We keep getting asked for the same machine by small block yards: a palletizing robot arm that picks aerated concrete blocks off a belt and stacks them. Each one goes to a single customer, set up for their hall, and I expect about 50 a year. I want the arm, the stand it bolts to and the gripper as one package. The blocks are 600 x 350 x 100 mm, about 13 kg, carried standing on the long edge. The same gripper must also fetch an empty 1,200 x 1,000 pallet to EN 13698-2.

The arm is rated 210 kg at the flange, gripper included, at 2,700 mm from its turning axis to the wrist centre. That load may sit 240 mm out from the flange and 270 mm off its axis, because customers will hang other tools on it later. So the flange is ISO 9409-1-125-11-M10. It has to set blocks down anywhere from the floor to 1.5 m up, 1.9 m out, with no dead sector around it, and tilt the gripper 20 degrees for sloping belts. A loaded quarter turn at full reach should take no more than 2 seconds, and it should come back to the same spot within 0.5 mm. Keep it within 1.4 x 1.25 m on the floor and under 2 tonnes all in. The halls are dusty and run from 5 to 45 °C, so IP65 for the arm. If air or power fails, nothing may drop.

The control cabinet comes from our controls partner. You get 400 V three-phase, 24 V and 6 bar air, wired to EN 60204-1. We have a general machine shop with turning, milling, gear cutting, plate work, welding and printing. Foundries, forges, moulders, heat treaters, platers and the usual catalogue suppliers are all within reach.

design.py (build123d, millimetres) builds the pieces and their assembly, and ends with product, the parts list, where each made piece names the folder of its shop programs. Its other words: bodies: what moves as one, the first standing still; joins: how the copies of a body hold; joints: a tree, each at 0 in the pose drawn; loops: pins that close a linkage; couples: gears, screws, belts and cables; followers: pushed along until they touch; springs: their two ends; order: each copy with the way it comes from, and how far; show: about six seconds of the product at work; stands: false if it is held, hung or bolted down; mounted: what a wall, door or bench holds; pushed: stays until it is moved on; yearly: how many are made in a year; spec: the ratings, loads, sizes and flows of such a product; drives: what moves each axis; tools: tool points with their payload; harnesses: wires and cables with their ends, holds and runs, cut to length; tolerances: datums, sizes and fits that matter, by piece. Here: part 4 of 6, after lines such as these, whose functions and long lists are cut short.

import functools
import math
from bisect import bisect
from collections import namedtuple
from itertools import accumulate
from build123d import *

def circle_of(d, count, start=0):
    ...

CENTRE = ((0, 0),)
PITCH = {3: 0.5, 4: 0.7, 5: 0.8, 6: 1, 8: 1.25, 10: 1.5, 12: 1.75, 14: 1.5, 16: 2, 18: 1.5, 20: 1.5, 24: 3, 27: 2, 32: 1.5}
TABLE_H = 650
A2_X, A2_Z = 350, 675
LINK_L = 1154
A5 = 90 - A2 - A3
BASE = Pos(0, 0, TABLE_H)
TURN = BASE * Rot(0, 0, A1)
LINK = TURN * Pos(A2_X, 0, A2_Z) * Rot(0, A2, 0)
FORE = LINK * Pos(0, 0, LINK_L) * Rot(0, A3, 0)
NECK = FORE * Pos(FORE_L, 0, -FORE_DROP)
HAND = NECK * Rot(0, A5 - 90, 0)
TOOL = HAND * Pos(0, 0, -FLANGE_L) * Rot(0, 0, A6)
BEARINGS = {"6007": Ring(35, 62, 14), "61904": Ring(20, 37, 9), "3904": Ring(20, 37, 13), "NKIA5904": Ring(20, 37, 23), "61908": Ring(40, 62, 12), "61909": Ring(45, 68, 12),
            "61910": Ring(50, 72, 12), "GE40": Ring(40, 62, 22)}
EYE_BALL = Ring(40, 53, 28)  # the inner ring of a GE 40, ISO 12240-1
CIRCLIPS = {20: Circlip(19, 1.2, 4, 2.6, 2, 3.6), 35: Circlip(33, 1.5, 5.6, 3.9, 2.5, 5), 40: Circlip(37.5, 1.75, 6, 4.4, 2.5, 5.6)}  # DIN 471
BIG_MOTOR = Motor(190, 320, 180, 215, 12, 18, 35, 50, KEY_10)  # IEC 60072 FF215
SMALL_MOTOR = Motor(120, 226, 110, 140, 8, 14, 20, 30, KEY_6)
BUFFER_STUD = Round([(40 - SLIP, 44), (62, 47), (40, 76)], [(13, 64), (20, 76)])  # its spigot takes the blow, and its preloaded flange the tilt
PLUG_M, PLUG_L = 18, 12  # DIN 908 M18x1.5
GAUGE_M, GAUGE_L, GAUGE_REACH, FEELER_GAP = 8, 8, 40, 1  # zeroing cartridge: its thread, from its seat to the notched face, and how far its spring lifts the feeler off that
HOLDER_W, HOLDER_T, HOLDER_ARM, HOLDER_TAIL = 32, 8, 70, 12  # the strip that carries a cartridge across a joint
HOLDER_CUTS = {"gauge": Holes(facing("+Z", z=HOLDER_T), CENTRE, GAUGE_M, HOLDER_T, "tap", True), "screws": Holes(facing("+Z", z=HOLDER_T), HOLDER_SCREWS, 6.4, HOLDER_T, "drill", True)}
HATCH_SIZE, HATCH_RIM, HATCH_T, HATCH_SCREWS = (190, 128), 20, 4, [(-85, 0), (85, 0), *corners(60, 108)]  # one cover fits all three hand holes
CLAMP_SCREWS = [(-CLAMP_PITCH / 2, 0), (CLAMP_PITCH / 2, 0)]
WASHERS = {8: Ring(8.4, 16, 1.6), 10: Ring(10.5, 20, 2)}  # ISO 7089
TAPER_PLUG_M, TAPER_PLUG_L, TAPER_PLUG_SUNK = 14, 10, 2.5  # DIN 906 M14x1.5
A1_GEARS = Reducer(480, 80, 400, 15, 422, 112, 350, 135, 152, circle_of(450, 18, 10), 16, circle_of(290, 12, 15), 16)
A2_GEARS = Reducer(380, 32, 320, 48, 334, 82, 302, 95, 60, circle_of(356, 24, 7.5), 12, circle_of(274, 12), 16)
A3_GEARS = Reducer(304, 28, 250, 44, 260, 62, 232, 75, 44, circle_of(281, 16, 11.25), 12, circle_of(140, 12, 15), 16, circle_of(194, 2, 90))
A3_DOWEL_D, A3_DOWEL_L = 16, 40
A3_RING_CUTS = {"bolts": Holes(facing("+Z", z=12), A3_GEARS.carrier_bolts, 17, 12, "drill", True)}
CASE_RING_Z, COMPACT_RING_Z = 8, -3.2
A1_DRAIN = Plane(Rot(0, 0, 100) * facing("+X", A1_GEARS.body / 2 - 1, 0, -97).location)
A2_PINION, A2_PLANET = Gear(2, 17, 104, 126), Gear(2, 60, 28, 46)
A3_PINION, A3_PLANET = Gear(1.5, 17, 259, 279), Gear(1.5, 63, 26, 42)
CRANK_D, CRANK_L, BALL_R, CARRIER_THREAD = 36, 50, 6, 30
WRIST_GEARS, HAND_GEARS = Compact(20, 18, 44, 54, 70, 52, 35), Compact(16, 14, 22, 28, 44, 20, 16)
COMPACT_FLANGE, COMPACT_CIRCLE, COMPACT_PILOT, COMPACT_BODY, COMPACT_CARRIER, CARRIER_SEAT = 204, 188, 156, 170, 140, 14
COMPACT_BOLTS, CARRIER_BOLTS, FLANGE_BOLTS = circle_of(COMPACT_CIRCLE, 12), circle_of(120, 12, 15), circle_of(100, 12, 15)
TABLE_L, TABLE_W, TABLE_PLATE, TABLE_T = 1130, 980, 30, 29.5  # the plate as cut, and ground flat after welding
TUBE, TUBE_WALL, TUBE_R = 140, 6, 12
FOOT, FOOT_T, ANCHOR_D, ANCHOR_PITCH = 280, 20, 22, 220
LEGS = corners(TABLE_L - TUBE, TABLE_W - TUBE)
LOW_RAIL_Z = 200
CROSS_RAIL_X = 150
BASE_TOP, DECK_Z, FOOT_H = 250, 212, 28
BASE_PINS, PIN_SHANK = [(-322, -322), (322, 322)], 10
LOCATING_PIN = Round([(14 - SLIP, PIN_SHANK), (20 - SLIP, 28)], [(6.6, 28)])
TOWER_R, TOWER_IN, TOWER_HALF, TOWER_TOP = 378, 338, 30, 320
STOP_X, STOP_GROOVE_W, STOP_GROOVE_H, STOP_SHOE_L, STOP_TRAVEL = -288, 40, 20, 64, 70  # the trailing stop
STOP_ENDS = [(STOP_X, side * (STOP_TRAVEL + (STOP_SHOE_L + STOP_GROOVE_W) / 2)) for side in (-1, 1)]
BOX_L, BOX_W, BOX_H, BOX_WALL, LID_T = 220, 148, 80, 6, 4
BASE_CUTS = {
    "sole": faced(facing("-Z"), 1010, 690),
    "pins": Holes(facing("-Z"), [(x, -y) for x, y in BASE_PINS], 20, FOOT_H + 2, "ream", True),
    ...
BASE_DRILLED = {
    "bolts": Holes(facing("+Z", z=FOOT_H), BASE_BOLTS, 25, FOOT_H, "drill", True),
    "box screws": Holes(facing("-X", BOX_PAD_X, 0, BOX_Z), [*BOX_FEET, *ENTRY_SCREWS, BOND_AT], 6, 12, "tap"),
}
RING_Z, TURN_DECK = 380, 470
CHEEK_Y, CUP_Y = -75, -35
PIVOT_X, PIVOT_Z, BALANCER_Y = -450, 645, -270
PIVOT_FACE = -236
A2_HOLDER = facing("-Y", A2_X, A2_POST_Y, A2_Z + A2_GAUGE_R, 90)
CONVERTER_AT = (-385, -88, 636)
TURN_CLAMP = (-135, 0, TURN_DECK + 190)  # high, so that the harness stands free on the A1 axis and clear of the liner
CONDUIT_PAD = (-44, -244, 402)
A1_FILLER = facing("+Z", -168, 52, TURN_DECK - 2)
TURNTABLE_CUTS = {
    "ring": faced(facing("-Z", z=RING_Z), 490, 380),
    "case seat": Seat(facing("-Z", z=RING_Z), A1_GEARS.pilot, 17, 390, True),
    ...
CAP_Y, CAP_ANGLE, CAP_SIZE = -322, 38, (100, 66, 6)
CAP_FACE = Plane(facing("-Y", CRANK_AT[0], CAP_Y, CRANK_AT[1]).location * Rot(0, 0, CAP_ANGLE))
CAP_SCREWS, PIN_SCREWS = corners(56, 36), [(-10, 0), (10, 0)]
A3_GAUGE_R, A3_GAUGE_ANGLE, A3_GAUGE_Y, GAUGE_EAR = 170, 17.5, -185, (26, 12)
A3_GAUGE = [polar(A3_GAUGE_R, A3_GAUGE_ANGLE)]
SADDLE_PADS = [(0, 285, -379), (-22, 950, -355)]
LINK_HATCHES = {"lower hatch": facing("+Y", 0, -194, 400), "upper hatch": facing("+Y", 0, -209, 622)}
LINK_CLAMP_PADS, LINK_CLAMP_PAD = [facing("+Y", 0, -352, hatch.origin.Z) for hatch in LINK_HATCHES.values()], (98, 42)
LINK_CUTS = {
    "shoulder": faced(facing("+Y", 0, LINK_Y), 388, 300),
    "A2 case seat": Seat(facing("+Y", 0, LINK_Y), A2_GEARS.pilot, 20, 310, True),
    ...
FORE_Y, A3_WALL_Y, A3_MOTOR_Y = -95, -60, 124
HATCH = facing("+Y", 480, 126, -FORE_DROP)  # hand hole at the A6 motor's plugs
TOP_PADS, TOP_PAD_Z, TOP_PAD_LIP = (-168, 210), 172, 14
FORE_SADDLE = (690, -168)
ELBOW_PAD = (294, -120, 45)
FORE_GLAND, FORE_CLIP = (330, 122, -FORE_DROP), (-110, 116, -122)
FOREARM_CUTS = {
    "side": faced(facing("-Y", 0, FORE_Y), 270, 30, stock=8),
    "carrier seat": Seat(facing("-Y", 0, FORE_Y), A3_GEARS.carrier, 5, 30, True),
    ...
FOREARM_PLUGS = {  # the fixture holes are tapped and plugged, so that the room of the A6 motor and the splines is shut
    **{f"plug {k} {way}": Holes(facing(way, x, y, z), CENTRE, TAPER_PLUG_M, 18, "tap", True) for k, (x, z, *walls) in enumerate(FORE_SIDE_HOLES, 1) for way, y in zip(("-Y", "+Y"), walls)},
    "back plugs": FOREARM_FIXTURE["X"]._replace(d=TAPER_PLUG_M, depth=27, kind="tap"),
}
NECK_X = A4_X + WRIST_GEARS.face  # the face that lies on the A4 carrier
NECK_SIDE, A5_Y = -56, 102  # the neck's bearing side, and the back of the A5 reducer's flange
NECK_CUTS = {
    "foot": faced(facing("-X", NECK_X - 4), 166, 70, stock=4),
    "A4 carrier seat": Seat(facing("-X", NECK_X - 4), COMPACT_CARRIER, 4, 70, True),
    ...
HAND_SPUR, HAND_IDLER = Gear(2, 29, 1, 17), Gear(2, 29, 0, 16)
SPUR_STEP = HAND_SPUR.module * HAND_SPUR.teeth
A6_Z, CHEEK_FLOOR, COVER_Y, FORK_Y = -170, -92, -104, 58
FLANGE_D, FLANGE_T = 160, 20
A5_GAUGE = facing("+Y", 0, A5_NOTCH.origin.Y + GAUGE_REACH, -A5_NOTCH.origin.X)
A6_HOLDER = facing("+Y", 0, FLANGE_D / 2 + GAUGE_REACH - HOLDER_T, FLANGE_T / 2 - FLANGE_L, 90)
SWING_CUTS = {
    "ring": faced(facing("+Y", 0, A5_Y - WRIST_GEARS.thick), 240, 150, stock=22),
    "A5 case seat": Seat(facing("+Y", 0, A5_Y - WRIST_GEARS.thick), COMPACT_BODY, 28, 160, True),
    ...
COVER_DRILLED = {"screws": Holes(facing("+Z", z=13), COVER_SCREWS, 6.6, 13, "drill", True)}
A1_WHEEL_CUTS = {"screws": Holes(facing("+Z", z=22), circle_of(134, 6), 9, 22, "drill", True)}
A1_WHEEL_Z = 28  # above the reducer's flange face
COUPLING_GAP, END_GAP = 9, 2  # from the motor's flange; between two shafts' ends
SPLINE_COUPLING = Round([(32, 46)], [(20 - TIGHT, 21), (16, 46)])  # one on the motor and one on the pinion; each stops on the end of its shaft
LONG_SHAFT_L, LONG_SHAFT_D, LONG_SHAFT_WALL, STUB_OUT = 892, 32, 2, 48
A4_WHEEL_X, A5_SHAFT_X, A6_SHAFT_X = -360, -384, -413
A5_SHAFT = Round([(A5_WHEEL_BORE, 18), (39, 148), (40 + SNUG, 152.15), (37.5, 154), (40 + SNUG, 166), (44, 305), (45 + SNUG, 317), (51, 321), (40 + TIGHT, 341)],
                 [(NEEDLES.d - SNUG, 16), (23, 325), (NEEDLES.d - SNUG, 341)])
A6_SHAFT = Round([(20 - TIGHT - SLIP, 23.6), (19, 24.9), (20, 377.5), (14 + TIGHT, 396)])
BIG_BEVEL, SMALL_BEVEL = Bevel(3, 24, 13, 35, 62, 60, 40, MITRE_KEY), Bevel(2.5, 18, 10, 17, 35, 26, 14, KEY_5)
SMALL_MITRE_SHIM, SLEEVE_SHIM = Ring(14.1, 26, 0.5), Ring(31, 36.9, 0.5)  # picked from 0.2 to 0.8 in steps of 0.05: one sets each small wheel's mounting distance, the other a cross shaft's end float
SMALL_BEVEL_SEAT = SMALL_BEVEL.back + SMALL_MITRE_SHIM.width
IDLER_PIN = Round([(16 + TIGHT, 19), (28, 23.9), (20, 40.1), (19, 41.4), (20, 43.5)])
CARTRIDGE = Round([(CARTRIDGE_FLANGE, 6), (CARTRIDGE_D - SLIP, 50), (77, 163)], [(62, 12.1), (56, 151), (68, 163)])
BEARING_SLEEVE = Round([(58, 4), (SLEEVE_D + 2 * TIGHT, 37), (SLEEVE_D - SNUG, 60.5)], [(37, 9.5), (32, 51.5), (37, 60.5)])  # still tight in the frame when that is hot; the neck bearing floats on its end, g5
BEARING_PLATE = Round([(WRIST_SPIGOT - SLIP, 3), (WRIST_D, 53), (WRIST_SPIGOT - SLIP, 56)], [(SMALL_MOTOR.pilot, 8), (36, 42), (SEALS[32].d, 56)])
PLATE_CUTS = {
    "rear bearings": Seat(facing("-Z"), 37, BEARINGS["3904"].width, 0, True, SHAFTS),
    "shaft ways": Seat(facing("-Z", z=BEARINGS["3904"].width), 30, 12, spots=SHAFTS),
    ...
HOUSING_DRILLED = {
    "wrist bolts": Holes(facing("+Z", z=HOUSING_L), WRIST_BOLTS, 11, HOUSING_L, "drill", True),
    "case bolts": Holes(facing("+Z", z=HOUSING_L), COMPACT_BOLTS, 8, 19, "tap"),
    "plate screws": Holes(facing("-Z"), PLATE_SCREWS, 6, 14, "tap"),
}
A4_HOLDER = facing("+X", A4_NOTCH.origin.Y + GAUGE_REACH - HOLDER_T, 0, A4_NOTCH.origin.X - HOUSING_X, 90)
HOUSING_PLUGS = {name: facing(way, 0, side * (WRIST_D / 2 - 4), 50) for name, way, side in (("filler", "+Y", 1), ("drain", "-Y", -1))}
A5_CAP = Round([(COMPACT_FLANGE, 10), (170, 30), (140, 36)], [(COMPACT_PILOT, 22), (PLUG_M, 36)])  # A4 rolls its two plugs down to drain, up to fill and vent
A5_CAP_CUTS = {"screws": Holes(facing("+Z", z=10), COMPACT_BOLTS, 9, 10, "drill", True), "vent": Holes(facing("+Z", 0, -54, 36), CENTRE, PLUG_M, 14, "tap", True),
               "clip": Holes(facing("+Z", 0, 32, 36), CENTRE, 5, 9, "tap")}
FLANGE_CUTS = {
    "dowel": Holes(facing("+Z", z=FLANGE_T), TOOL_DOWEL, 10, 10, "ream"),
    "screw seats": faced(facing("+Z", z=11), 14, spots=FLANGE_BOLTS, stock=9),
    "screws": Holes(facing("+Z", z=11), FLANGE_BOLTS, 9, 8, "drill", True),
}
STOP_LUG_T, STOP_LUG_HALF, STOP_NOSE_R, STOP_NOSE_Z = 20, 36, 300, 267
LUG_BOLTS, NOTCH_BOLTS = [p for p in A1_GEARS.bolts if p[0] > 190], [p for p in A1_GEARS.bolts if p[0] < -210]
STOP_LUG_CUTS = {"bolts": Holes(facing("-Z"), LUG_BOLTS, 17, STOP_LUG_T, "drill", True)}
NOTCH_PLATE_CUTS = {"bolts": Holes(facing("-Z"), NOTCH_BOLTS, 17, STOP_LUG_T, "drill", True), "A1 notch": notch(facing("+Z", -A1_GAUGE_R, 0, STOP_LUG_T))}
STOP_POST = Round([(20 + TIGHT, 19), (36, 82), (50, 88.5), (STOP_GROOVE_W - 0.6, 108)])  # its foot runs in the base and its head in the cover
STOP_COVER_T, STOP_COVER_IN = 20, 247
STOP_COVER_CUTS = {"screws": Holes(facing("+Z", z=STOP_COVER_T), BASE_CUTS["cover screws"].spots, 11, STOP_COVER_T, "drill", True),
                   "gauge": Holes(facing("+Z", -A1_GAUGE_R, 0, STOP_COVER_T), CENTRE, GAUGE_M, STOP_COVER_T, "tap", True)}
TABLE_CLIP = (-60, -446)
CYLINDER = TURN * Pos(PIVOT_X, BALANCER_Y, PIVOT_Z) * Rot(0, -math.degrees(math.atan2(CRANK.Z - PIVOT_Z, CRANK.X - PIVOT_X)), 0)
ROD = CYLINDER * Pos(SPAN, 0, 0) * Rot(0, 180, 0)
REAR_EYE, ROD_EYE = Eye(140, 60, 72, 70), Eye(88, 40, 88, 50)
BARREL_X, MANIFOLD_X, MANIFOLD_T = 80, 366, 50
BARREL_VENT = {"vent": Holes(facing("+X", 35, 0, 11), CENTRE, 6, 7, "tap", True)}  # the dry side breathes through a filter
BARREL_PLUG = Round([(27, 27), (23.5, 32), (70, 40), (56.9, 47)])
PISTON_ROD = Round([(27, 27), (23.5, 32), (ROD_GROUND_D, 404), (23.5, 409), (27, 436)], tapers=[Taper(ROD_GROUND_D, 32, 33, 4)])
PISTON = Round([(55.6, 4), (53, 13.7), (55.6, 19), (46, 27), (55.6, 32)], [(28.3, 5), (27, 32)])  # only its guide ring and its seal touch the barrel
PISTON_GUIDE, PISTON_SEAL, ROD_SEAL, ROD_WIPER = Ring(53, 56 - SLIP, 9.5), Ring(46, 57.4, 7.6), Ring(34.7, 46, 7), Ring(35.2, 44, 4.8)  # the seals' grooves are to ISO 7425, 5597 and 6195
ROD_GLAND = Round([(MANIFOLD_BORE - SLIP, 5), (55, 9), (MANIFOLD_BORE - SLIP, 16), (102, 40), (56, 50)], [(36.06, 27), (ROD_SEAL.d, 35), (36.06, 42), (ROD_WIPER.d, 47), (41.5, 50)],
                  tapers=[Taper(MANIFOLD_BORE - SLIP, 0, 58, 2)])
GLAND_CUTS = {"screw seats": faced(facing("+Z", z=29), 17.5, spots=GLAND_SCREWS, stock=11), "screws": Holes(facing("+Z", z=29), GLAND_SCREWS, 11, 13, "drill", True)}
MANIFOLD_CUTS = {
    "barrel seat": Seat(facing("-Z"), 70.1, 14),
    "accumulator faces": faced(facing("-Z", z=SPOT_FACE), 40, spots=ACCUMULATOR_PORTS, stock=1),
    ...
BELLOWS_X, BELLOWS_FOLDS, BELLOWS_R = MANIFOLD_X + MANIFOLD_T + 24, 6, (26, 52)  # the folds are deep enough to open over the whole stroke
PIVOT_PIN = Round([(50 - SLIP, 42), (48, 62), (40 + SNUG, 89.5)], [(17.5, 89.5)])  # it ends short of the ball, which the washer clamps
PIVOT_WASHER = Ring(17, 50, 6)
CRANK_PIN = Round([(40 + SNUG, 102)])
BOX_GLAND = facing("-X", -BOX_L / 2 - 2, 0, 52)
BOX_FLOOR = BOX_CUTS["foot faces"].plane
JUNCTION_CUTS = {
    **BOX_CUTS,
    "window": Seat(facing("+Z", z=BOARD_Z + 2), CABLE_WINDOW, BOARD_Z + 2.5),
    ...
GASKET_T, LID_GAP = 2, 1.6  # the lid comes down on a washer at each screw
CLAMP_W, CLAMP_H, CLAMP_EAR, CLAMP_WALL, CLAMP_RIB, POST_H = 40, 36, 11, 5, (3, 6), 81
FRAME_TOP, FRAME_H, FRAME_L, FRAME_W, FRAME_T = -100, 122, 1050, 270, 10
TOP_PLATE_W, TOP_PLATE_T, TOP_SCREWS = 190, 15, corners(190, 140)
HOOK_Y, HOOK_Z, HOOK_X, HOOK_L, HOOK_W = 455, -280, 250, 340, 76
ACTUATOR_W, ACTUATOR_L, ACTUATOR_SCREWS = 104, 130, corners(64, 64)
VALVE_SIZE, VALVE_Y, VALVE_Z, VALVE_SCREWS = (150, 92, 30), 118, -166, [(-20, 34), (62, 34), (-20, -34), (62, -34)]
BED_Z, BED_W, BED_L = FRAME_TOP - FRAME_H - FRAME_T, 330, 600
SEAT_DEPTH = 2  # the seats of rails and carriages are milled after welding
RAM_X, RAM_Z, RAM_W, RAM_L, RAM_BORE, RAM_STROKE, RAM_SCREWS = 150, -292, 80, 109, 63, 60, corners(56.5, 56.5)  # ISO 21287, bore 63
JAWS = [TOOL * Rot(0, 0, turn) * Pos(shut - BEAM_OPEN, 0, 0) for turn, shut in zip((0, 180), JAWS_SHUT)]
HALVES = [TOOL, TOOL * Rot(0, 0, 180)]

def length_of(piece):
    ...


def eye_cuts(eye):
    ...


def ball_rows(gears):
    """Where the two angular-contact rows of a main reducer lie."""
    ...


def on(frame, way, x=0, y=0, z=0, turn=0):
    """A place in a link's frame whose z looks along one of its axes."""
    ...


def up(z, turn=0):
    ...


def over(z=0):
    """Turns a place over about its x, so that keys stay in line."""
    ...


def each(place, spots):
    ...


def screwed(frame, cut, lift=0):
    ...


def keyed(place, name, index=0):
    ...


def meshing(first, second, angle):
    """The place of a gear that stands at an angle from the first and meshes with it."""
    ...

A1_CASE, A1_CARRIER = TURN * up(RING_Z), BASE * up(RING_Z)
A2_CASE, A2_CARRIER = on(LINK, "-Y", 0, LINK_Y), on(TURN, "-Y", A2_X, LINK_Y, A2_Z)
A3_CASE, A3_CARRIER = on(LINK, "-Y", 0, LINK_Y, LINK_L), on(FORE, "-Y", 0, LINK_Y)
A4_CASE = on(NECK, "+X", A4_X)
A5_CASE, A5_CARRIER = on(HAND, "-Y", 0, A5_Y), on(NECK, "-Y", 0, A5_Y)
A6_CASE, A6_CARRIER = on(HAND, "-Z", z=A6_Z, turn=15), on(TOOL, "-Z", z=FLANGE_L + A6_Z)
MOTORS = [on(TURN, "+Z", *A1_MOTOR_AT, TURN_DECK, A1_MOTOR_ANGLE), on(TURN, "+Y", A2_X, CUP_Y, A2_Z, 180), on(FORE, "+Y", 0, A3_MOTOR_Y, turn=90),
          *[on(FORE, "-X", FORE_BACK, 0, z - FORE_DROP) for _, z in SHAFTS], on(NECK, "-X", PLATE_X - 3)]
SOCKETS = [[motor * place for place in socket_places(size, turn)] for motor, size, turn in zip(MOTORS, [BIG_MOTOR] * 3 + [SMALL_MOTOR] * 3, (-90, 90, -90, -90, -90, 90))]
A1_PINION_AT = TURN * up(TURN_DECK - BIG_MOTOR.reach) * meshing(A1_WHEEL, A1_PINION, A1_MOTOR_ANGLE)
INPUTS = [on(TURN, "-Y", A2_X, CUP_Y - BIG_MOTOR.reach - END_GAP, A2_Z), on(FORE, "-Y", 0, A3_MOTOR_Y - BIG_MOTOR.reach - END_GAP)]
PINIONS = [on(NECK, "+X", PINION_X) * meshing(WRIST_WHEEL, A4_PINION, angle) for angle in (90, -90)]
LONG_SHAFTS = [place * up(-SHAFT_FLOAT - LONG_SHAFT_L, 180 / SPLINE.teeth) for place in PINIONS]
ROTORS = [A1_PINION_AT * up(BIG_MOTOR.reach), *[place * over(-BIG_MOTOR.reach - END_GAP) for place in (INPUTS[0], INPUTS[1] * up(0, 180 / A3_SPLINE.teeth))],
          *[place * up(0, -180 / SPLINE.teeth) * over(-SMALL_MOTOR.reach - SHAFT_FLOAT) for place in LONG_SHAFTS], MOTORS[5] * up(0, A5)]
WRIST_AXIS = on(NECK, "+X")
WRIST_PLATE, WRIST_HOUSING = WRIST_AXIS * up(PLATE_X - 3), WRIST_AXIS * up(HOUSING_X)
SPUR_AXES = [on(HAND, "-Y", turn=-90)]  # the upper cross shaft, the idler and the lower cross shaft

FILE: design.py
SPUR_AXES.append(SPUR_AXES[0] * meshing(HAND_SPUR, HAND_IDLER, 0))
SPUR_AXES.append(SPUR_AXES[1] * meshing(HAND_IDLER, HAND_SPUR, 180 - 180 / HAND_IDLER.teeth))
A5_AXIS, A6_AXIS = on(NECK, "+Y"), on(HAND, "-Z", z=-2 * SPUR_STEP, turn=90)
CRANKS = {name: [carrier * meshing(pinion, planet, angle) for angle in (0, 120, 240)] for name, carrier, pinion, planet in (("a2", A2_CARRIER, A2_PINION, A2_PLANET), ("a3", A3_CARRIER, A3_PINION, A3_PLANET))}
PIVOT, PIN_CAP = on(TURN, "-Y", PIVOT_X, PIVOT_FACE + PIVOT_PIN.outside[0][1], PIVOT_Z), LINK * CAP_FACE.location
EYES = [on(frame, "-Y") for frame in (CYLINDER, ROD)]
GEAR_COVER, A5_CAP_AT, FLANGE, ADAPTER_AT = on(HAND, "-Y", 0, COVER_Y), on(HAND, "+Y", 0, A5_Y), on(TOOL, "-Z", z=FLANGE_T), on(TOOL, "-Z", z=6)
BARREL_AT, MANIFOLD, ROD_AT = on(CYLINDER, "+X", BARREL_X), on(CYLINDER, "+X", MANIFOLD_X), on(ROD, "+X", ROD_EYE.stem - PISTON_ROD.outside[1][1])
GLAND_AT, PISTON_AT = MANIFOLD * up(MANIFOLD_T - ROD_GLAND.outside[2][1]), ROD_AT * up(PISTON_ROD.outside[2][1])
JUNCTION_BOX, CONVERTER_BOX = BASE * BASE_DRILLED["box screws"].plane.location, on(TURN, "+Y", *CONVERTER_AT, 180)
CONNECTORS = JUNCTION_BOX * up(BOX_H + LID_GAP)
CABLE_ENTRY, EARTH_BAR_AT = JUNCTION_BOX * BOX_FLOOR.location, JUNCTION_BOX * JUNCTION_CUTS["posts"].plane.location
CLAMP_BRACKET = TURN * Pos(TURN_CLAMP[0], TURN_CLAMP[1] - 42, TURN_DECK)
CONDUIT_BRACKET = on(TURN, "-Y", *CONDUIT_PAD, 180) * Pos(0, -22, 0)
ELBOW_BRACKET = on(FORE, "-Y", *ELBOW_PAD, 90) * Pos(55, -28, 0)
# Clamps: z looks away from what they stand on, the harness runs along y.
BUNDLE_CLAMP = on(TURN, "+Y", *TURN_CLAMP, 90)
CONDUIT_CLAMPS = [on(CONDUIT_BRACKET, "-Y", 24, -POST_H, 131, 90), on(ELBOW_BRACKET, "-Y", 46, -CLAMP_H, 46)]
LINK_CLAMPS = [LINK * plane.location * up(POST_H) for plane in LINK_CLAMP_PADS]
CLIPS = [on(BASE, "+Z", *TABLE_CLIP, 0, 90), on(CONDUIT_BRACKET, "-Y", 43, 0, 177, 5), *[on(LINK, "-Y", x, y, z, turn) for (x, z, y), turn in zip(SADDLE_PADS, (180, 0))],
         on(FORE, "+Z", TOP_PADS[0], 0, TOP_PAD_Z), on(FORE, "-Z", FORE_SADDLE[0], 0, FORE_SADDLE[1], 90),
         *screwed(A5_CAP_AT, A5_CAP_CUTS["clip"]), on(TOOL, "+Z", 116, 10, FRAME_TOP + TOP_PLATE_T, 180)]
MOTOR_CLIP = on(FORE, "+Y", *FORE_CLIP, 90)
GLANDS = [JUNCTION_BOX * BOX_GLAND.location, CONVERTER_BOX * BOX_GLAND.location, on(FORE, "+Y", *FORE_GLAND)]
HOOK_AXES = [on(TOOL, "+X", 0, side * HOOK_Y, HOOK_Z, 90 + side * 90) for side in (-1, 1)]
HOOK_ENDS = [[axis * flip for flip in (over(), up(0))] for axis in HOOK_AXES]  # z looks out of the frame, x along the arm
ACTUATORS = [on(TOOL, "-X", FRAME_W / 2 - FRAME_T, side * HOOK_Y, HOOK_Z) for side in (-1, 1)]
VALVES = [on(TOOL, "-X", -FRAME_W / 2, side * VALVE_Y, VALVE_Z, 90 - side * 90) for side in (-1, 1)]
RAMS = [on(half, "-X", -RAM_X, 0, RAM_Z, 180) for half in HALVES]
PISTON_SWITCHES = [ram * Pos(20, RAM_W / 2, 56) * Rot(0, 180, 0) for ram in RAMS]
VANE_SWITCHES = [actuator * Pos(0, -ACTUATOR_W / 2, 0) * up(ACTUATOR_L, 180) for actuator in ACTUATORS]
HOLDERS = {"turntable": TURN * A2_HOLDER.location, "forearm": WRIST_HOUSING * A4_HOLDER.location, "swing_frame": HAND * A6_HOLDER.location}


# ================================================================ list of pieces: what each is, and where its copies stand on each body
IRON, LIGHT_ALLOY, ALUMINIUM = "ductile iron", "aluminium A356", "aluminium 6061-T6"
MILD, S355, C45, TOUGH, GEAR_STEEL = "mild steel S235", "structural steel S355", "steel C45", "alloy steel 42CrMo4", "case-hardening steel 16MnCr5"
ORANGE, BLACK, GREY, BRIGHT, BLACKENED = "#e8601a paint", "#161718 paint", "#565c66 paint", "steel", "blackened steel"
A1_UNIT = "hollow cycloidal reducer, 71:1, 4,400 Nm, with seal and a main bearing for 20,000 Nm of tilt"
A2_UNIT = "two-stage cycloidal reducer, 68 pins, 5,800 Nm, with seal and a main bearing for 11,000 Nm of tilt"
A3_UNIT = "two-stage cycloidal reducer, 60 pins, 4,800 Nm, with seal and a main bearing for 7,000 Nm of tilt"
WRIST_UNIT = "hollow cycloidal reducer, 40:1, 1,150 Nm, with seal and an output bearing for 2,500 Nm of tilt"
A6_UNIT = "flat cycloidal reducer, 91:1, 600 Nm, with seal and an output bearing for 1,600 Nm of tilt"
BIG_SERVO = "AC servo motor 400 V 6.6 kW, 28 Nm rated, 4,500 rpm at most, with 24 V brake and resolver"
SMALL_SERVO = "AC servo motor 400 V 2.8 kW, 11 Nm rated, 4,500 rpm at most, with 24 V brake and resolver"
BIG_MITRES, SMALL_MITRES = (f"straight bevel wheel of a hardened and lapped pair, 1:1, module {size.module}, {size.teeth} teeth" for size in (BIG_BEVEL, SMALL_BEVEL))
GUIDE, AIR_RAM = "profile rail guide, size 20, 330 long", "compact air cylinder ISO 21287, 63 x 60, rear port M14x1.5, tee on the front port, two-point piston switch"
VANE_DRIVE = "hollow-shaft vane actuator, 20 Nm at 6 bar, its stops set to 120 degrees, two-point vane switch"
SPRINGY = {"flexible": True}
EMC_GLAND = "split EMC cable gland M32x1.5, nickel-plated, its insert grips the jackets and earths the screens of {} cables"


def listing(entry, threads, where):
    return {**entry, **({"threads": list(threads)} if threads else {})}, [(body.replace("_", " "), place) for body, at in where.items() for place in (at if isinstance(at, list) else [at])]


def made(material, finish, threads=(), **where):
    return listing({"material": material, "finish": finish}, threads, where)


def bought(name, finish, grams, material="steel", threads=(), more=None, **where):
    return listing({"bought": name, "finish": finish, "material": material, "grams": grams, **(more or {})}, threads, where)


def standard(name, **where):
    return listing({"bought": name}, (), where)


def cap_screws(d, length, **where):
    return standard(f"ISO4762 M{d}x{length}", **where)


def finished(name, finish, **where):
    return listing({"bought": name, "finish": finish}, (), where)


def painted_screws(d, length, **where):
    """Screws whose heads are painted with the arm."""
    return finished(f"ISO4762 M{d}x{length}", ORANGE, **where)


def plated_screws(d, length, **where):
    return finished(f"ISO4762 M{d}x{length}", "zinc steel", **where)


def thread(d, z0, z1, spots=CENTRE, male=False, place=Pos()):
    return [{"male": male, "d": d, "pitch": PITCH[d], "from": point(place, x, y, z0), "to": point(place, x, y, z1)} for x, y in spots]


def point(place, x=0, y=0, z=0):
    return [round(v, 3) for v in (place * Pos(x, y, z)).position]


def way(place, x=0, y=0, z=1):
    return [round(v, 6) for v in ((place * Pos(x, y, z)).position - place.position).normalized()]


def motor_screws(motor, *places):
    return [spot for place in places for spot in each(place * up(motor.flange), circle_of(motor.circle, 4, 45))]


def shifted(places, z):
    return [place * up(z) for place in places]


def all_of(lists):
    return [item for items in lists for item in items]


def by_jaw(places):
    return {f"jaw_{k}": places(jaw) for k, jaw in enumerate(JAWS, 1)}


def by_hook(places):
    return {f"hook_{k}": all_of(places(end) for end in ends) for k, ends in enumerate(HOOK_ENDS, 1)}


def by_buffer(lift):
    """Along each buffer stud, from the end of its spigot."""
    return {name: screwed(frame, cuts["buffer seats"], lift - BUFFER_STUD.outside[0][1]) for name, frame, cuts in (("turntable", TURN, TURNTABLE_CUTS), ("forearm", FORE, FOREARM_CUTS))}

def by_hatch(z, spots=CENTRE):
    return {"forearm": each(FORE * HATCH.location * up(z), spots), "link_arm": all_of(each(LINK * plane.location * up(z), spots) for plane in LINK_HATCHES.values())}


def by_box(z, spots=CENTRE):
    return {"base": each(JUNCTION_BOX * up(z), spots), "turntable": each(CONVERTER_BOX * up(z), spots)}


def by_clip(lift, *on_forearm):
    at = shifted([*CLIPS, *on_forearm], lift)
    return {"base": at[0], "turntable": at[1], "link_arm": at[2:4], "forearm": at[4:6] + at[8:], "swing_frame": at[6], "flange": at[7]}


RAIL_Z = (LOW_RAIL_Z, TABLE_H - TABLE_T - TUBE / 2)
STOP_LUG = A1_CASE * up(-A1_GEARS.thick - STOP_LUG_T)
PINION_BEARINGS, PINION_NEEDLES = shifted(PINIONS, 24), shifted(PINIONS, 57)
SLEEVE_BEARINGS = [[axis * up(z) for z in (SMALL_BEVEL_SEAT, 87)] for axis in SPUR_AXES[::2]]
CARTRIDGE_BEARINGS = [WRIST_AXIS * up(NECK_X + z) for z in (0, CARTRIDGE.inside[1][1])]
A3_BEARING, NECK_BEARING, EYE_BEARINGS = on(FORE, "-Y", 0, A3_WALL_Y), on(NECK, "+Y", 0, NECK_SIDE), shifted(EYES, -BEARINGS["GE40"].width / 2)
SPUR_Z, IDLER_PIN_Z = SMALL_BEVEL_SEAT + length_of(BEARING_SLEEVE), -CHEEK_FLOOR - IDLER_PIN.outside[0][1]
A5_INPUT_AT, A6_INPUT_AT, CROSS_SHAFTS = A5_AXIS * up(BIG_BEVEL.front), A6_AXIS * up(SMALL_BEVEL.front), shifted(SPUR_AXES[::2], SMALL_BEVEL.front)
A4_WHEEL_AT, A5_SHAFT_AT, A6_SHAFT_AT = (WRIST_AXIS * place for place in (up(A4_WHEEL_X), up(A5_SHAFT_X), up(A6_SHAFT_X, -A5)))
SMALL_BEVELS = {"a6_rotor": A6_SHAFT_AT * over(-A6_SHAFT_X), "upper_cross": SPUR_AXES[0], "lower_cross": SPUR_AXES[2], "a6_input": A6_AXIS}
CLAMP_EARS = [each(clamp * up(CLAMP_EAR), CLAMP_SCREWS) for clamp in (BUNDLE_CLAMP, *CONDUIT_CLAMPS, *LINK_CLAMPS)]
HOOK_SHAFTS = shifted(HOOK_AXES, -HOOK_X)
A3_RING_AT, BED = FORE * FOREARM_CUTS["bolt face"].plane.location, TOOL * up(BED_Z - SEAT_DEPTH)
PIVOT_END = EYES[0] * up(EYE_BALL.width / 2)
# The reducers' and the flange's bolts are class 10.9, on 300 HV washers where they have any. In iron and steel they are fully preloaded; in light alloy they are tightened to
# 80 kN at A3, 24 kN at A4 and A5, and 18 kN at A6. All other screws, and the counterbalance's M27 threads, have thread locker.
# The gear rooms hold oil of grade 150, and each has two plugs. Anaerobic sealant closes the couplings' keyways and the flat joints of bearing plate, neck, gear cover and hatches.
PIECES = {
    # table
    "Table foot": made(MILD, BLACK, base=each(Pos(), LEGS)),
    "Table leg": made(MILD, BLACK, base=[Pos(x, y) * up(FOOT_T, 180 * (y > 0)) for x, y in LEGS]),
    "Long rail": made(MILD, BLACK, base=[on(Pos(), "+X", TUBE - TABLE_L / 2, y, z, 180) for z in RAIL_Z for _, y in LEGS[1:3]]),
    "Short rail": made(MILD, BLACK, base=[on(Pos(), "+Y", x, TUBE - TABLE_W / 2, z) for x, z in [*((x, z) for z in RAIL_Z for x, _ in LEGS[:2]), (-CROSS_RAIL_X, RAIL_Z[1]), (CROSS_RAIL_X, RAIL_Z[1])]]),
    "Table top": made(MILD, BLACK, base=BASE * up(-TABLE_T)),
    "Base pin": bought("hardened locating pin 20 x 18, round, shank 14, bored for M6", BRIGHT, 49, base=BASE * Pos(*BASE_PINS[0], -PIN_SHANK)),
    "Sword pin": bought("hardened locating pin 20 x 18, flattened, shank 14, bored for M6", BRIGHT, 41, base=BASE * Pos(*BASE_PINS[1]) * up(-PIN_SHANK, 45)),
    "Base pin screw": cap_screws(6, 45, base=each(BASE * up(length_of(LOCATING_PIN) - PIN_SHANK), BASE_PINS)),
    "Base washer": standard("ISO7089 M24", base=screwed(BASE, BASE_DRILLED["bolts"])),
    "Base bolt": standard("ISO4017 M24x60", base=screwed(BASE, BASE_DRILLED["bolts"], 4)),
    # base and axis 1
    "Base": made(IRON, BLACK, base=BASE),
    "Cable tube": made(S355, BRIGHT, base=BASE * up(BASE_TOP - 11)),
    "Tube liner": made("PA12", "black plastic", base=BASE * up(BASE_TOP - 11)),
    "Carrier ring": standard("ORING 100x2.5", base=BASE * up(BASE_TOP + 4.7), turntable=A2_CARRIER * up(1 - A2_GEARS.carrier_l), forearm=A3_CARRIER * up(1 - A3_GEARS.carrier_l)),
    "A1 reducer carrier": bought(A1_UNIT, BLACKENED, 44000, threads=thread(16, -A1_GEARS.carrier_l, CARRIER_THREAD - A1_GEARS.carrier_l, A1_GEARS.carrier_bolts), base=A1_CARRIER),
    "A1 reducer balls": bought(A1_UNIT, BRIGHT, 650, base=[A1_CARRIER * row for row in ball_rows(A1_GEARS)]),
    "A1 reducer case": bought(A1_UNIT, ORANGE, 50000, threads=thread(PLUG_M, 0, -PLUG_L - 3, place=A1_DRAIN.location), turntable=A1_CASE),
    "A1 case ring": standard("ORING 395x3", turntable=A1_CASE * up(CASE_RING_Z)),
    "A1 reducer input": bought(A1_UNIT, BRIGHT, 5500, threads=thread(8, A1_WHEEL_Z, A1_WHEEL_Z - 16, A1_WHEEL_CUTS["screws"].spots), a1_input=A1_CASE),
    "A1 carrier bolt": cap_screws(16, 60, base=each(BASE * over(DECK_Z), A1_GEARS.carrier_bolts)),
    "A1 case bolt": painted_screws(16, 110, turntable=each(A1_CASE * over(-A1_GEARS.thick), [p for p in A1_GEARS.bolts if p not in LUG_BOLTS + NOTCH_BOLTS])),
    "A1 wheel": made(GEAR_STEEL, BRIGHT, a1_input=A1_CASE * up(A1_WHEEL_Z)),
    "A1 wheel screw": cap_screws(8, 35, a1_input=screwed(A1_CASE * up(A1_WHEEL_Z), A1_WHEEL_CUTS["screws"])),
    "A1 pinion": made(GEAR_STEEL, BRIGHT, a1_rotor=A1_PINION_AT),
    "A1 shaft seal": bought("shaft seal DIN 3760 A 100 x 120 x 12", "black rubber", 70, "rubber NBR", turntable=TURN * TURNTABLE_CUTS["seal seat"].plane.location * up(-13)),
    "Stop lug": made(S355, ORANGE, turntable=STOP_LUG),
    "Stop nose": made(S355, ORANGE, turntable=TURN * Pos(STOP_NOSE_R, 0, STOP_NOSE_Z)),
    "Notch plate": made(S355, ORANGE, turntable=STOP_LUG),
    "Stop lug bolt": painted_screws(16, 130, turntable=screwed(STOP_LUG, STOP_LUG_CUTS["bolts"]) + screwed(STOP_LUG, NOTCH_PLATE_CUTS["bolts"])),
    "Stop shoe": made(S355, BLACKENED, trailing_stop=BASE * Pos(STOP_X, 0, BASE_TOP - STOP_GROOVE_H)),
    "Stop post": made(TOUGH, BLACKENED, trailing_stop=BASE * Pos(STOP_X, 0, BASE_TOP - STOP_POST.outside[0][1])),
    "Stop cushion": bought("polyurethane buffer 40 x 20", "black rubber", 30, "TPU", base=all_of(each(BASE * up(z), STOP_ENDS) for z in (BASE_TOP - STOP_GROOVE_H, TOWER_TOP))),
    "Stop cover": made(MILD, BLACK, base=BASE * up(TOWER_TOP)),
    "Stop cover screw": plated_screws(10, 40, base=screwed(BASE, BASE_CUTS["cover screws"], STOP_COVER_T)),
    # turntable, link arm and forearm, with axes 2 and 3
    "Turntable": made(IRON, ORANGE, turntable=TURN),
    "Link arm": made(IRON, ORANGE, link_arm=LINK),
    "Forearm": made(LIGHT_ALLOY, ORANGE, forearm=FORE),
    "Hatch cover": made(ALUMINIUM, ORANGE, **by_hatch(0)),
    "Hatch screw": cap_screws(5, 14, **by_hatch(HATCH_T, HATCH_SCREWS)),
    "Forearm plug": bought("taper screw plug DIN 906 M14x1.5", ORANGE, 9, threads=thread(TAPER_PLUG_M, 0, -TAPER_PLUG_L, male=True),
                           forearm=all_of(screwed(FORE, holes, -TAPER_PLUG_SUNK) for holes in FOREARM_PLUGS.values())),
    "A2 reducer carrier": bought(A2_UNIT, BLACKENED, 34000, threads=thread(16, -A2_GEARS.carrier_l, CARRIER_THREAD - A2_GEARS.carrier_l, A2_GEARS.carrier_bolts), turntable=A2_CARRIER),
    "A2 reducer balls": bought(A2_UNIT, BRIGHT, 560, turntable=[A2_CARRIER * row for row in ball_rows(A2_GEARS)]),
    "A2 reducer case": bought(A2_UNIT, ORANGE, 18000, link_arm=A2_CASE),
    "A2 case ring": standard("ORING 315x3", link_arm=A2_CASE * up(CASE_RING_Z)),
    "A2 reducer crank": bought(A2_UNIT, BRIGHT, 1900, **{f"a2_crank_{k}": place for k, place in enumerate(CRANKS["a2"], 1)}),
    "A2 carrier bolt": cap_screws(16, 60, turntable=each(on(TURN, "+Y", A2_X, CUP_Y, A2_Z), A2_GEARS.carrier_bolts)),
    "A2 case bolt": painted_screws(12, 50, link_arm=each(A2_CASE * over(-A2_GEARS.thick), A2_GEARS.bolts)),
    "A2 input shaft": made(GEAR_STEEL, BRIGHT, a2_rotor=INPUTS[0]),
    "A2 shaft seal": bought("shaft seal DIN 3760 A 55 x 72 x 8, FKM", "black rubber", 25, "rubber FKM", turntable=TURN * TURNTABLE_CUTS["A2 seal seat"].plane.location * up(-9)),
    "A3 reducer carrier": bought(A3_UNIT, BLACKENED, 18000, threads=thread(16, -A3_GEARS.carrier_l, CARRIER_THREAD - A3_GEARS.carrier_l, A3_GEARS.carrier_bolts), forearm=A3_CARRIER),
    "A3 reducer balls": bought(A3_UNIT, BRIGHT, 430, forearm=[A3_CARRIER * row for row in ball_rows(A3_GEARS)]),
    "A3 reducer case": bought(A3_UNIT, ORANGE, 10000, link_arm=A3_CASE),
    "A3 case ring": standard("ORING 245x3", link_arm=A3_CASE * up(CASE_RING_Z)),
    "A3 reducer crank": bought(A3_UNIT, BRIGHT, 1200, **{f"a3_crank_{k}": place for k, place in enumerate(CRANKS["a3"], 1)}),
    "A3 carrier dowel": bought("slotted spring pin ISO 8752 16 x 40, heavy duty, 171 kN", BLACKENED, 36, "spring steel", forearm=each(A3_CARRIER * up(-A3_GEARS.carrier_l - A3_DOWEL_L / 2), A3_GEARS.dowels)),
    "A3 clamp ring": made(TOUGH, BLACKENED, forearm=A3_RING_AT),
    "A3 carrier bolt": cap_screws(16, 70, forearm=screwed(A3_RING_AT, A3_RING_CUTS["bolts"])),
    "A3 case bolt": painted_screws(12, 50, link_arm=each(A3_CASE * over(-A3_GEARS.thick), A3_GEARS.bolts)),
    "A3 input shaft": made(GEAR_STEEL, BRIGHT, a3_rotor=INPUTS[1]),
    "A3 shaft seal": bought("shaft seal DIN 3760 A 35 x 52 x 7, FKM", "black rubber", 15, "rubber FKM", forearm=FORE * FOREARM_CUTS["seal seat"].plane.location * up(-8)),
    "A3 bearing outer ring": bought("deep-groove ball bearing 6007-2RS", BRIGHT, 80, forearm=A3_BEARING),
    "A3 bearing inner ring": bought("deep-groove ball bearing 6007-2RS", BRIGHT, 75, a3_rotor=A3_BEARING),
    "A3 circlip": bought("shaft circlip DIN 471 35 x 1.5, groove 33 x 1.6", BLACKENED, 4, "spring steel", more=SPRINGY, a3_rotor=A3_BEARING * up(BEARINGS["6007"].width)),
    "Big coupling": made(TOUGH, BRIGHT, a2_rotor=ROTORS[1] * over(-COUPLING_GAP)),
    "A3 coupling": made(TOUGH, BRIGHT, a3_rotor=ROTORS[2] * over(-COUPLING_GAP)),
    "Input key": bought("parallel key DIN6885 A 10 x 8 x 25", BRIGHT, 14, a2_rotor=keyed(INPUTS[0], "A2 input shaft")),
    "Buffer stud": made(TOUGH, BLACKENED, **by_buffer(0)),
    "End buffer": bought("polyurethane ring buffer 64 x 40 x 29", "black rubber", 68, "TPU", **by_buffer(BUFFER_STUD.outside[1][1])),
    "Buffer screw": cap_screws(12, 90, **by_buffer(BUFFER_STUD.inside[0][1])),
    # motors
    "Big motor case": bought(BIG_SERVO, BLACK, 8000, "aluminium", turntable=MOTORS[:2], forearm=MOTORS[2]),
    "Big motor stator": bought(BIG_SERVO, "copper", 12000, turntable=MOTORS[:2], forearm=MOTORS[2]),
    "Big motor rotor": bought(BIG_SERVO, BRIGHT, 7500, a1_rotor=ROTORS[0], a2_rotor=ROTORS[1], a3_rotor=ROTORS[2]),
    "Big motor brake": bought(BIG_SERVO, BLACKENED, 3500, turntable=MOTORS[:2], forearm=MOTORS[2]),
    "Big motor resolver": bought(BIG_SERVO, BRIGHT, 350, turntable=MOTORS[:2], forearm=MOTORS[2]),
    "Big motor socket": bought(BIG_SERVO, "nickel", 80, "zinc", turntable=all_of(SOCKETS[:2]), forearm=SOCKETS[2]),
    "Big motor ring": standard("ORING 175x3", turntable=shifted(MOTORS[:2], -3.5), forearm=MOTORS[2] * up(-3.5)),
    "Big motor screw": cap_screws(12, 35, turntable=motor_screws(BIG_MOTOR, *MOTORS[:2]), forearm=motor_screws(BIG_MOTOR, MOTORS[2])),
    "Small motor case": bought(SMALL_SERVO, BLACK, 2400, "aluminium", forearm=MOTORS[3:]),
    "Small motor stator": bought(SMALL_SERVO, "copper", 3600, forearm=MOTORS[3:]),
    "Small motor rotor": bought(SMALL_SERVO, BRIGHT, 2100, a4_rotor=ROTORS[3], a5_rotor=ROTORS[4], a6_rotor=ROTORS[5]),
    "Small motor brake": bought(SMALL_SERVO, BLACKENED, 1100, forearm=MOTORS[3:]),
    "Small motor resolver": bought(SMALL_SERVO, BRIGHT, 200, forearm=MOTORS[3:]),
    "Small motor socket": bought(SMALL_SERVO, "nickel", 80, "zinc", forearm=all_of(SOCKETS[3:])),
    "Small motor ring": standard("ORING 105x3", forearm=shifted(MOTORS[3:], -3.5)),
    "Small motor screw": plated_screws(8, 30, forearm=motor_screws(SMALL_MOTOR, *MOTORS[3:])),
    # wrist: shafts, spur stage and axis 4
    "Spline coupling": made(TOUGH, BRIGHT, **{f"a{k + 4}_rotor": [ROTORS[k + 3] * over(-COUPLING_GAP), pinion * over(SPLINE_COUPLING.inside[0][1])] for k, pinion in enumerate(PINIONS)}),
    "Small coupling": made(TOUGH, BRIGHT, a6_rotor=ROTORS[5] * over(-COUPLING_GAP)),
    "Long shaft": made(S355, BRIGHT, a4_rotor=LONG_SHAFTS[0] * up(STUB_OUT), a5_rotor=LONG_SHAFTS[1] * up(STUB_OUT)),
    "Spline stub": made(GEAR_STEEL, BRIGHT, **{f"a{k}_rotor": [shaft, shaft * over(LONG_SHAFT_L)] for k, shaft in enumerate(LONG_SHAFTS, 4)}),
    "A4 pinion": made(GEAR_STEEL, BRIGHT, a4_rotor=PINIONS[0]),
    "A5 pinion": made(GEAR_STEEL, BRIGHT, a5_rotor=PINIONS[1]),
    "Pinion key": bought("parallel key DIN6885 A 6 x 6 x 18", BRIGHT, 5, a4_rotor=keyed(PINIONS[0], "Wrist pinion"), a5_rotor=keyed(PINIONS[1], "Wrist pinion")),
    "Pinion circlip": bought("shaft circlip DIN 471 20 x 1.2, groove 19 x 1.3", BLACKENED, 1.3, "spring steel", more=SPRINGY, a4_rotor=PINIONS[0] * up(22.8), a5_rotor=PINIONS[1] * up(22.8)),
    "Pinion bearing outer ring": bought("double-row angular-contact ball bearing 3904-2RS", BRIGHT, 26, forearm=PINION_BEARINGS),
    "Pinion bearing inner ring": bought("double-row angular-contact ball bearing 3904-2RS", BRIGHT, 24, a4_rotor=PINION_BEARINGS[0], a5_rotor=PINION_BEARINGS[1]),
    "Pinion front bearing outer ring": bought("needle roller and angular-contact ball bearing NKIA5904", BRIGHT, 55, forearm=PINION_NEEDLES),
    "Pinion front bearing inner ring": bought("needle roller and angular-contact ball bearing NKIA5904", BRIGHT, 48, a4_rotor=PINION_NEEDLES[0], a5_rotor=PINION_NEEDLES[1]),
    "Pinion seal": bought("shaft seal DIN 3760 A 20 x 32 x 7, FKM", "black rubber", 7, "rubber FKM", forearm=shifted(PINIONS, 48)),
    "Bearing plate": made(ALUMINIUM, ORANGE, forearm=WRIST_PLATE),
    "Bearing plate screw": cap_screws(6, 50, forearm=screwed(WRIST_PLATE, PLATE_CUTS["screws"])),
    "A6 shaft seal": bought("shaft seal DIN 3760 A 32 x 47 x 7, FKM", "black rubber", 12, "rubber FKM", forearm=WRIST_PLATE * up(BEARING_PLATE.inside[1][1])),
    "Gear housing": made(ALUMINIUM, ORANGE, forearm=WRIST_HOUSING),
    "Wrist bolt": painted_screws(10, 180, forearm=screwed(WRIST_HOUSING, HOUSING_DRILLED["wrist bolts"])),
    "A4 wheel": made(GEAR_STEEL, BRIGHT, a4_input=A4_WHEEL_AT),
    "A5 wheel": made(GEAR_STEEL, BRIGHT, a5_shaft=A5_SHAFT_AT),
    "Wrist reducer case": bought(WRIST_UNIT, ORANGE, 3300, forearm=A4_CASE, swing_frame=A5_CASE),
    "Wrist reducer carrier": bought(WRIST_UNIT, BLACKENED, 5200, neck=[A4_CASE, A5_CARRIER]),
    "Wrist reducer input": bought(WRIST_UNIT, BRIGHT, 800, a4_input=A4_CASE, a5_input=A5_CARRIER),
    "Wrist case ring": standard("ORING 151x3", forearm=A4_CASE * up(COMPACT_RING_Z), swing_frame=shifted([A5_CASE, A6_CASE], COMPACT_RING_Z)),
    "Reducer key": bought("parallel key DIN6885-3 A 8 x 5 x 20", BRIGHT, 6, a4_input=keyed(A4_WHEEL_AT, "A4 wheel"), a5_input=keyed(A5_INPUT_AT, "A5 input shaft", 1)),
    "A4 case bolt": painted_screws(8, 35, forearm=each(A4_CASE * up(WRIST_GEARS.thick), COMPACT_BOLTS)),
    "A4 carrier bolt": cap_screws(10, 55, neck=screwed(NECK, NECK_CUTS["A4 carrier bolts"], WRIST_GEARS.face - CARRIER_SEAT)),
    # wrist: neck and axis 5
    "Wrist neck": made(IRON, ORANGE, neck=NECK),
    "Bearing cartridge": made(C45, BRIGHT, neck=WRIST_AXIS * up(NECK_X)),
    "Cartridge bearing outer ring": bought("deep-groove ball bearing 61908", BRIGHT, 60, neck=CARTRIDGE_BEARINGS[0]),
    "Cartridge bearing inner ring": bought("deep-groove ball bearing 61908", BRIGHT, 55, a5_shaft=CARTRIDGE_BEARINGS[0]),
    "Bevel bearing outer ring": bought("deep-groove ball bearing 61909", BRIGHT, 70, neck=CARTRIDGE_BEARINGS[1]),
    "Bevel bearing inner ring": bought("deep-groove ball bearing 61909", BRIGHT, 62, a5_shaft=CARTRIDGE_BEARINGS[1]),
    "A5 shaft": made(C45, BRIGHT, a5_shaft=A5_SHAFT_AT),
    "A5 wheel key": bought("parallel key DIN6885-3 A 6 x 4 x 14", BRIGHT, 2.4, a5_shaft=keyed(A5_SHAFT_AT, "A5 shaft")),
    "A5 shaft key": bought("parallel key DIN6885-3 A 8 x 5 x 18", BRIGHT, 5, a5_shaft=keyed(A5_SHAFT_AT, "A5 shaft", 1), a5_input=keyed(A5_INPUT_AT, "A5 input shaft")),
    "A5 shaft circlip": bought("shaft circlip DIN 471 40 x 1.75, groove 37.5 x 1.85", BLACKENED, 6, "spring steel", more=SPRINGY, a5_shaft=WRIST_AXIS * up(NECK_X - CIRCLIPS[40].thick)),
    "Big bevel": bought(BIG_MITRES, BRIGHT, 425, a5_shaft=WRIST_AXIS * over(), a5_input=A5_AXIS),
    "Bevel shim": bought("shim ring DIN 988 40 x 50 x 1", BRIGHT, 5.5, a5_shaft=WRIST_AXIS * over(-BIG_BEVEL.back), a5_input=A5_AXIS * up(BIG_BEVEL.back)),
    "A5 input shaft": made(TOUGH, BRIGHT, a5_input=A5_INPUT_AT),
    "A5 carrier bolt": cap_screws(10, 55, neck=screwed(NECK, NECK_CUTS["A5 carrier bolts"], WRIST_GEARS.face - CARRIER_SEAT)),
    "A5 cap": made(ALUMINIUM, ORANGE, swing_frame=A5_CAP_AT),
    "A5 case washer": finished("ISO7089 M8", ORANGE, swing_frame=screwed(A5_CAP_AT, A5_CAP_CUTS["screws"])),
    "A5 case bolt": painted_screws(8, 55, swing_frame=screwed(A5_CAP_AT, A5_CAP_CUTS["screws"], WASHERS[8].width)),
    "Neck seal": bought("shaft seal 50 x 62 x 5", "black rubber", 10, "rubber NBR", neck=NECK_BEARING * up(BEARINGS["61910"].width + 0.3)),
    "Neck bearing outer ring": bought("deep-groove ball bearing 61910-2RS", BRIGHT, 70, neck=NECK_BEARING),
    "Neck bearing inner ring": bought("deep-groove ball bearing 61910-2RS", BRIGHT, 65, swing_frame=NECK_BEARING),
    # wrist: swing frame and axis 6
    "Swing frame": made(LIGHT_ALLOY, ORANGE, swing_frame=HAND),
    "A6 shaft": made("hardened shaft steel", BRIGHT, a6_rotor=A6_SHAFT_AT),
    "A6 shaft key": bought("parallel key DIN6885 A 6 x 6 x 18", BRIGHT, 5, a6_rotor=keyed(A6_SHAFT_AT, "A6 shaft"), a6_input=keyed(A6_INPUT_AT, "A6 input shaft", 1)),
    "Needle bearing": bought("drawn-cup needle bearing HK2016", BRIGHT, 19, a5_shaft=[A5_SHAFT_AT * up(z) for z in (0, A5_SHAFT.inside[1][1])], idler=SPUR_AXES[1] * up(SPUR_Z + 1)),
    "Thrust bearing": bought("needle thrust bearing AXK2035 with two raceway washers LS2035", BRIGHT, 38, a6_rotor=WRIST_AXIS * over(-SMALL_BEVEL_SEAT)),
    "Rear thrust bearing": bought("needle thrust bearing AXK2035 with two washers AS2035", BRIGHT, 20, a6_rotor=A6_SHAFT_AT * up(A6_SHAFT.outside[1][1])),
    "A6 shaft circlip": bought("shaft circlip DIN 471 20 x 1.2, groove 19 x 1.3", BLACKENED, 1.3, "spring steel", more=SPRINGY, a6_rotor=A6_SHAFT_AT * up(A6_SHAFT.outside[1][1] - CIRCLIPS[20].thick)),
    "Small bevel": bought(SMALL_MITRES, BRIGHT, 105, **SMALL_BEVELS),
    "Small bevel shim": bought("shim ring 14 x 26 x 0.5", BRIGHT, 1.5, **{name: place * up(SMALL_BEVEL.back) for name, place in SMALL_BEVELS.items()}),
    "Bevel key": bought("parallel key DIN6885 A 5 x 5 x 12", BRIGHT, 2, a6_rotor=keyed(A6_SHAFT_AT, "A6 shaft", 1), upper_cross=keyed(CROSS_SHAFTS[0], "Cross shaft"),
                        lower_cross=keyed(CROSS_SHAFTS[1], "Cross shaft"), a6_input=keyed(A6_INPUT_AT, "A6 input shaft")),
    "Cross shaft": made(TOUGH, BRIGHT, upper_cross=CROSS_SHAFTS[0], lower_cross=CROSS_SHAFTS[1]),
    "Spur key": bought("parallel key DIN6885 A 5 x 5 x 12", BRIGHT, 2, upper_cross=keyed(CROSS_SHAFTS[0], "Cross shaft", 1), lower_cross=keyed(CROSS_SHAFTS[1], "Cross shaft", 1)),
    "Spur wheel": made(GEAR_STEEL, BRIGHT, upper_cross=SPUR_AXES[0] * up(SPUR_Z), lower_cross=SPUR_AXES[2] * up(SPUR_Z)),
    "Bearing sleeve": made(C45, BRIGHT, swing_frame=[axis * over(SPUR_Z) for axis in SPUR_AXES[::2]]),
    "Sleeve shim": bought("bearing shim ring 31 x 37 x 0.5", BRIGHT, 1.2, swing_frame=[outer * up(-SLEEVE_SHIM.width) for _, outer in SLEEVE_BEARINGS]),
    "Sleeve bearing outer ring": bought("deep-groove ball bearing 61904", BRIGHT, 19, swing_frame=all_of(SLEEVE_BEARINGS)),
    "Sleeve bearing inner ring": bought("deep-groove ball bearing 61904", BRIGHT, 18, upper_cross=SLEEVE_BEARINGS[0], lower_cross=SLEEVE_BEARINGS[1]),
    "Idler pin": made(GEAR_STEEL, BRIGHT, swing_frame=SPUR_AXES[1] * up(IDLER_PIN_Z)),
    "Idler": made(GEAR_STEEL, BRIGHT, idler=SPUR_AXES[1] * up(SPUR_Z + 1)),
    "Idler circlip": bought("shaft circlip DIN 471 20 x 1.2, groove 19 x 1.3", BLACKENED, 1.3, "spring steel", more=SPRINGY, swing_frame=SPUR_AXES[1] * up(IDLER_PIN_Z + IDLER_PIN.outside[2][1])),
    "Gear cover": made(LIGHT_ALLOY, ORANGE, swing_frame=GEAR_COVER),
    "Gear cover screw": painted_screws(6, 25, swing_frame=screwed(GEAR_COVER, COVER_DRILLED["screws"])),
    "A6 input shaft": made(TOUGH, BRIGHT, a6_input=A6_INPUT_AT),
    "A6 reducer case": bought(A6_UNIT, ORANGE, 2300, swing_frame=A6_CASE),
    "A6 reducer carrier": bought(A6_UNIT, BLACKENED, 3900, threads=thread(8, HAND_GEARS.face, HAND_GEARS.face - 14, FLANGE_BOLTS), flange=A6_CARRIER),
    "A6 reducer input": bought(A6_UNIT, BRIGHT, 300, a6_input=A6_AXIS * up(-A6_Z - 2 * SPUR_STEP)),
    "A6 case bolt": painted_screws(8, 35, swing_frame=each(A6_CASE * up(HAND_GEARS.thick), COMPACT_BOLTS)),
    "Tool flange": made(TOUGH, BLACKENED, flange=FLANGE),
    "Flange screw": cap_screws(8, 20, flange=screwed(FLANGE, FLANGE_CUTS["screws"])),

    "Oil plug": bought("magnetic screw plug DIN 908 M18x1.5 with sealing ring", "zinc steel", 28, threads=thread(PLUG_M, 0, -PLUG_L, male=True),
                       turntable=[TURN * A1_FILLER.location, A1_CASE * A1_DRAIN.location], link_arm=screwed(LINK, LINK_CUTS["A2 plugs"]) + screwed(LINK, LINK_CUTS["A3 plugs"]),
                       forearm=[WRIST_HOUSING * plane.location for plane in HOUSING_PLUGS.values()],
                       swing_frame=[A5_CAP_AT * up(length_of(A5_CAP)), *screwed(A5_CAP_AT, A5_CAP_CUTS["vent"]), *screwed(HAND, SWING_CUTS["plugs"])]),
    # One cartridge an axis: with the axis at zero, its feeler stands over the notch in the next link.
    "Gauge holder": made(MILD, ORANGE, **HOLDERS),
    "Holder screw": cap_screws(6, 20, **{name: screwed(place, HOLDER_CUTS["screws"]) for name, place in HOLDERS.items()}),
    "Zeroing cartridge": bought("mastering gauge cartridge M8 with sprung feeler and cap", "zinc steel", 30, threads=thread(GAUGE_M, 0, -GAUGE_L, male=True),
                                base=screwed(BASE * up(TOWER_TOP), STOP_COVER_CUTS["gauge"]), turntable=HOLDERS["turntable"] * over(), link_arm=each(on(LINK, "-Y", 0, A3_GAUGE_Y, LINK_L), A3_GAUGE),
                                forearm=HOLDERS["forearm"] * up(HOLDER_T), swing_frame=[HAND * A5_GAUGE.location, HOLDERS["swing_frame"] * up(HOLDER_T)]),
    # counterbalance: oil on the rod side, charged to 150 bar with the arm upright; 206 bar with it lowered, and 260 bar after a fast stroke at 55 C, three quarters of what bursts the disc
    "Pivot pin": made(TOUGH, BLACKENED, turntable=PIVOT),
    "Pivot washer": bought("heavy washer 17 x 50 x 6", "zinc steel", 80, turntable=PIVOT_END),
    "Pivot screw": cap_screws(16, 120, turntable=PIVOT_END * up(PIVOT_WASHER.width)),
    "Crank pin": made(TOUGH, BLACKENED, link_arm=PIN_CAP * up(-length_of(CRANK_PIN))),
    "Pin plate": made(MILD, BLACK, link_arm=PIN_CAP),
    "Pin plate screw": plated_screws(6, 16, link_arm=each(PIN_CAP * up(CAP_SIZE[2]), CAP_SCREWS)),
    "Crank pin screw": plated_screws(8, 20, link_arm=each(PIN_CAP * up(CAP_SIZE[2]), PIN_SCREWS)),
    "Eye bearing outer ring": bought("spherical plain bearing GE 40, PTFE-lined", BRIGHT, 160, cylinder=EYE_BEARINGS[0], rod=EYE_BEARINGS[1]),
    "Eye bearing inner ring": bought("spherical plain bearing GE 40, PTFE-lined", BRIGHT, 160, turntable=EYE_BEARINGS[0], link_arm=EYE_BEARINGS[1]),
    "Eye spacer": made(C45, BLACKENED, link_arm=[EYES[1] * flip * up(EYE_BALL.width / 2) for flip in (up(0), over())]),
    "Rear eye": made(S355, BLACK, thread(27, 0, -35, place=eye_cuts(REAR_EYE)["thread"].plane.location), cylinder=EYES[0] * up(-REAR_EYE.thick / 2)),
    "Barrel plug": made(S355, BLACK, thread(27, 0, 27, male=True), cylinder=on(CYLINDER, "+X", REAR_EYE.stem - BARREL_PLUG.outside[1][1])),
    "Barrel": made(S355, BLACK, cylinder=BARREL_AT),
    "Breather": bought("breather M6 with a sintered bronze filter, 40 um, 350 l/min at 6 bar", "nickel", 6, "brass", thread(6, 0, -5, male=True), cylinder=screwed(BARREL_AT, BARREL_VENT["vent"])),
    "Manifold": made(S355, BLACK, cylinder=MANIFOLD),
    "Rod gland": made(IRON, BLACK, cylinder=GLAND_AT),
    "Gland ring": standard("ORING 55x3", cylinder=GLAND_AT * up(7)),
    "Rod seal": bought("rod seal 36 x 46 x 7, polyurethane U-cup, 400 bar", "black rubber", 5, "TPU", cylinder=GLAND_AT * up(ROD_GLAND.inside[1][1] - ROD_SEAL.width)),
    "Rod wiper": bought("rod wiper seal 36 x 44 x 5", "black rubber", 3, "rubber NBR", cylinder=GLAND_AT * up(ROD_GLAND.inside[2][1])),
    "Gland screw": cap_screws(10, 30, cylinder=screwed(GLAND_AT, GLAND_CUTS["screws"])),
    "Accumulator": bought("diaphragm accumulator 0.95 l, 350 bar, M18x1.5 with face seal", BLACK, 4400, threads=thread(PLUG_M, 0, -14, male=True), cylinder=screwed(MANIFOLD, MANIFOLD_CUTS["accumulators"])),
    "Manometer": bought("pressure gauge 63, 0 to 400 bar, M14x1.5 with face seal", "#e8e8e4 paint", 210, threads=thread(14, 0, -12, male=True), cylinder=screwed(MANIFOLD, MANIFOLD_CUTS["manometer"])),
    "Charging valve": bought("self-closing charging coupling M14x1.5, 400 bar, with cap", "zinc steel", 45, threads=thread(14, 0, -8, male=True), cylinder=screwed(MANIFOLD, MANIFOLD_CUTS["charging"])),
    "Bleed plug": bought("screw plug M18x1.5 with face seal, 400 bar", BLACKENED, 28, threads=thread(PLUG_M, 0, -PLUG_L, male=True), cylinder=screwed(MANIFOLD, MANIFOLD_CUTS["plug +Y"])),
    "Bursting plug": bought("screw plug M18x1.5 with bursting disc, 350 bar", "zinc steel", 28, threads=thread(PLUG_M, 0, -PLUG_L, male=True), cylinder=screwed(MANIFOLD, MANIFOLD_CUTS["plug -Y"])),
    "Bellows": bought("rod bellows 56 / 36, 50 to 330 long, with two band clamps", "black rubber", 170, "rubber CR", cylinder=on(CYLINDER, "+X", BELLOWS_X)),
    "Piston rod": made(TOUGH, "chrome", thread(27, 0, 27, male=True) + thread(27, length_of(PISTON_ROD), PISTON_ROD.outside[3][1], male=True), rod=ROD_AT),
    "Piston": made(IRON, BRIGHT, thread(27, PISTON.inside[0][1], length_of(PISTON)), rod=PISTON_AT),
    "Piston ring": standard("ORING 23.5x3", rod=PISTON_AT * up(PISTON.inside[0][1] / 2)),
    "Piston guide": bought("split guide ring 56 x 53 x 9.5", "white plastic", 3.4, "acetal (POM)", more=SPRINGY, rod=PISTON_AT * up(PISTON.outside[0][1] + 0.1)),
    "Piston seal": bought("piston seal 56 x 46 x 7.6, polyurethane, 400 bar", "black rubber", 8, "TPU", rod=PISTON_AT * up(PISTON.outside[2][1] + 0.2)),
    "Rod eye": made(S355, BLACK, thread(27, 0, -35, place=eye_cuts(ROD_EYE)["thread"].plane.location), rod=EYES[1] * up(-ROD_EYE.thick / 2)),
    # boxes and what holds the harnesses
    "Junction box": made(LIGHT_ALLOY, BLACK, base=JUNCTION_BOX),
    "Converter box": made(LIGHT_ALLOY, BLACK, turntable=CONVERTER_BOX),
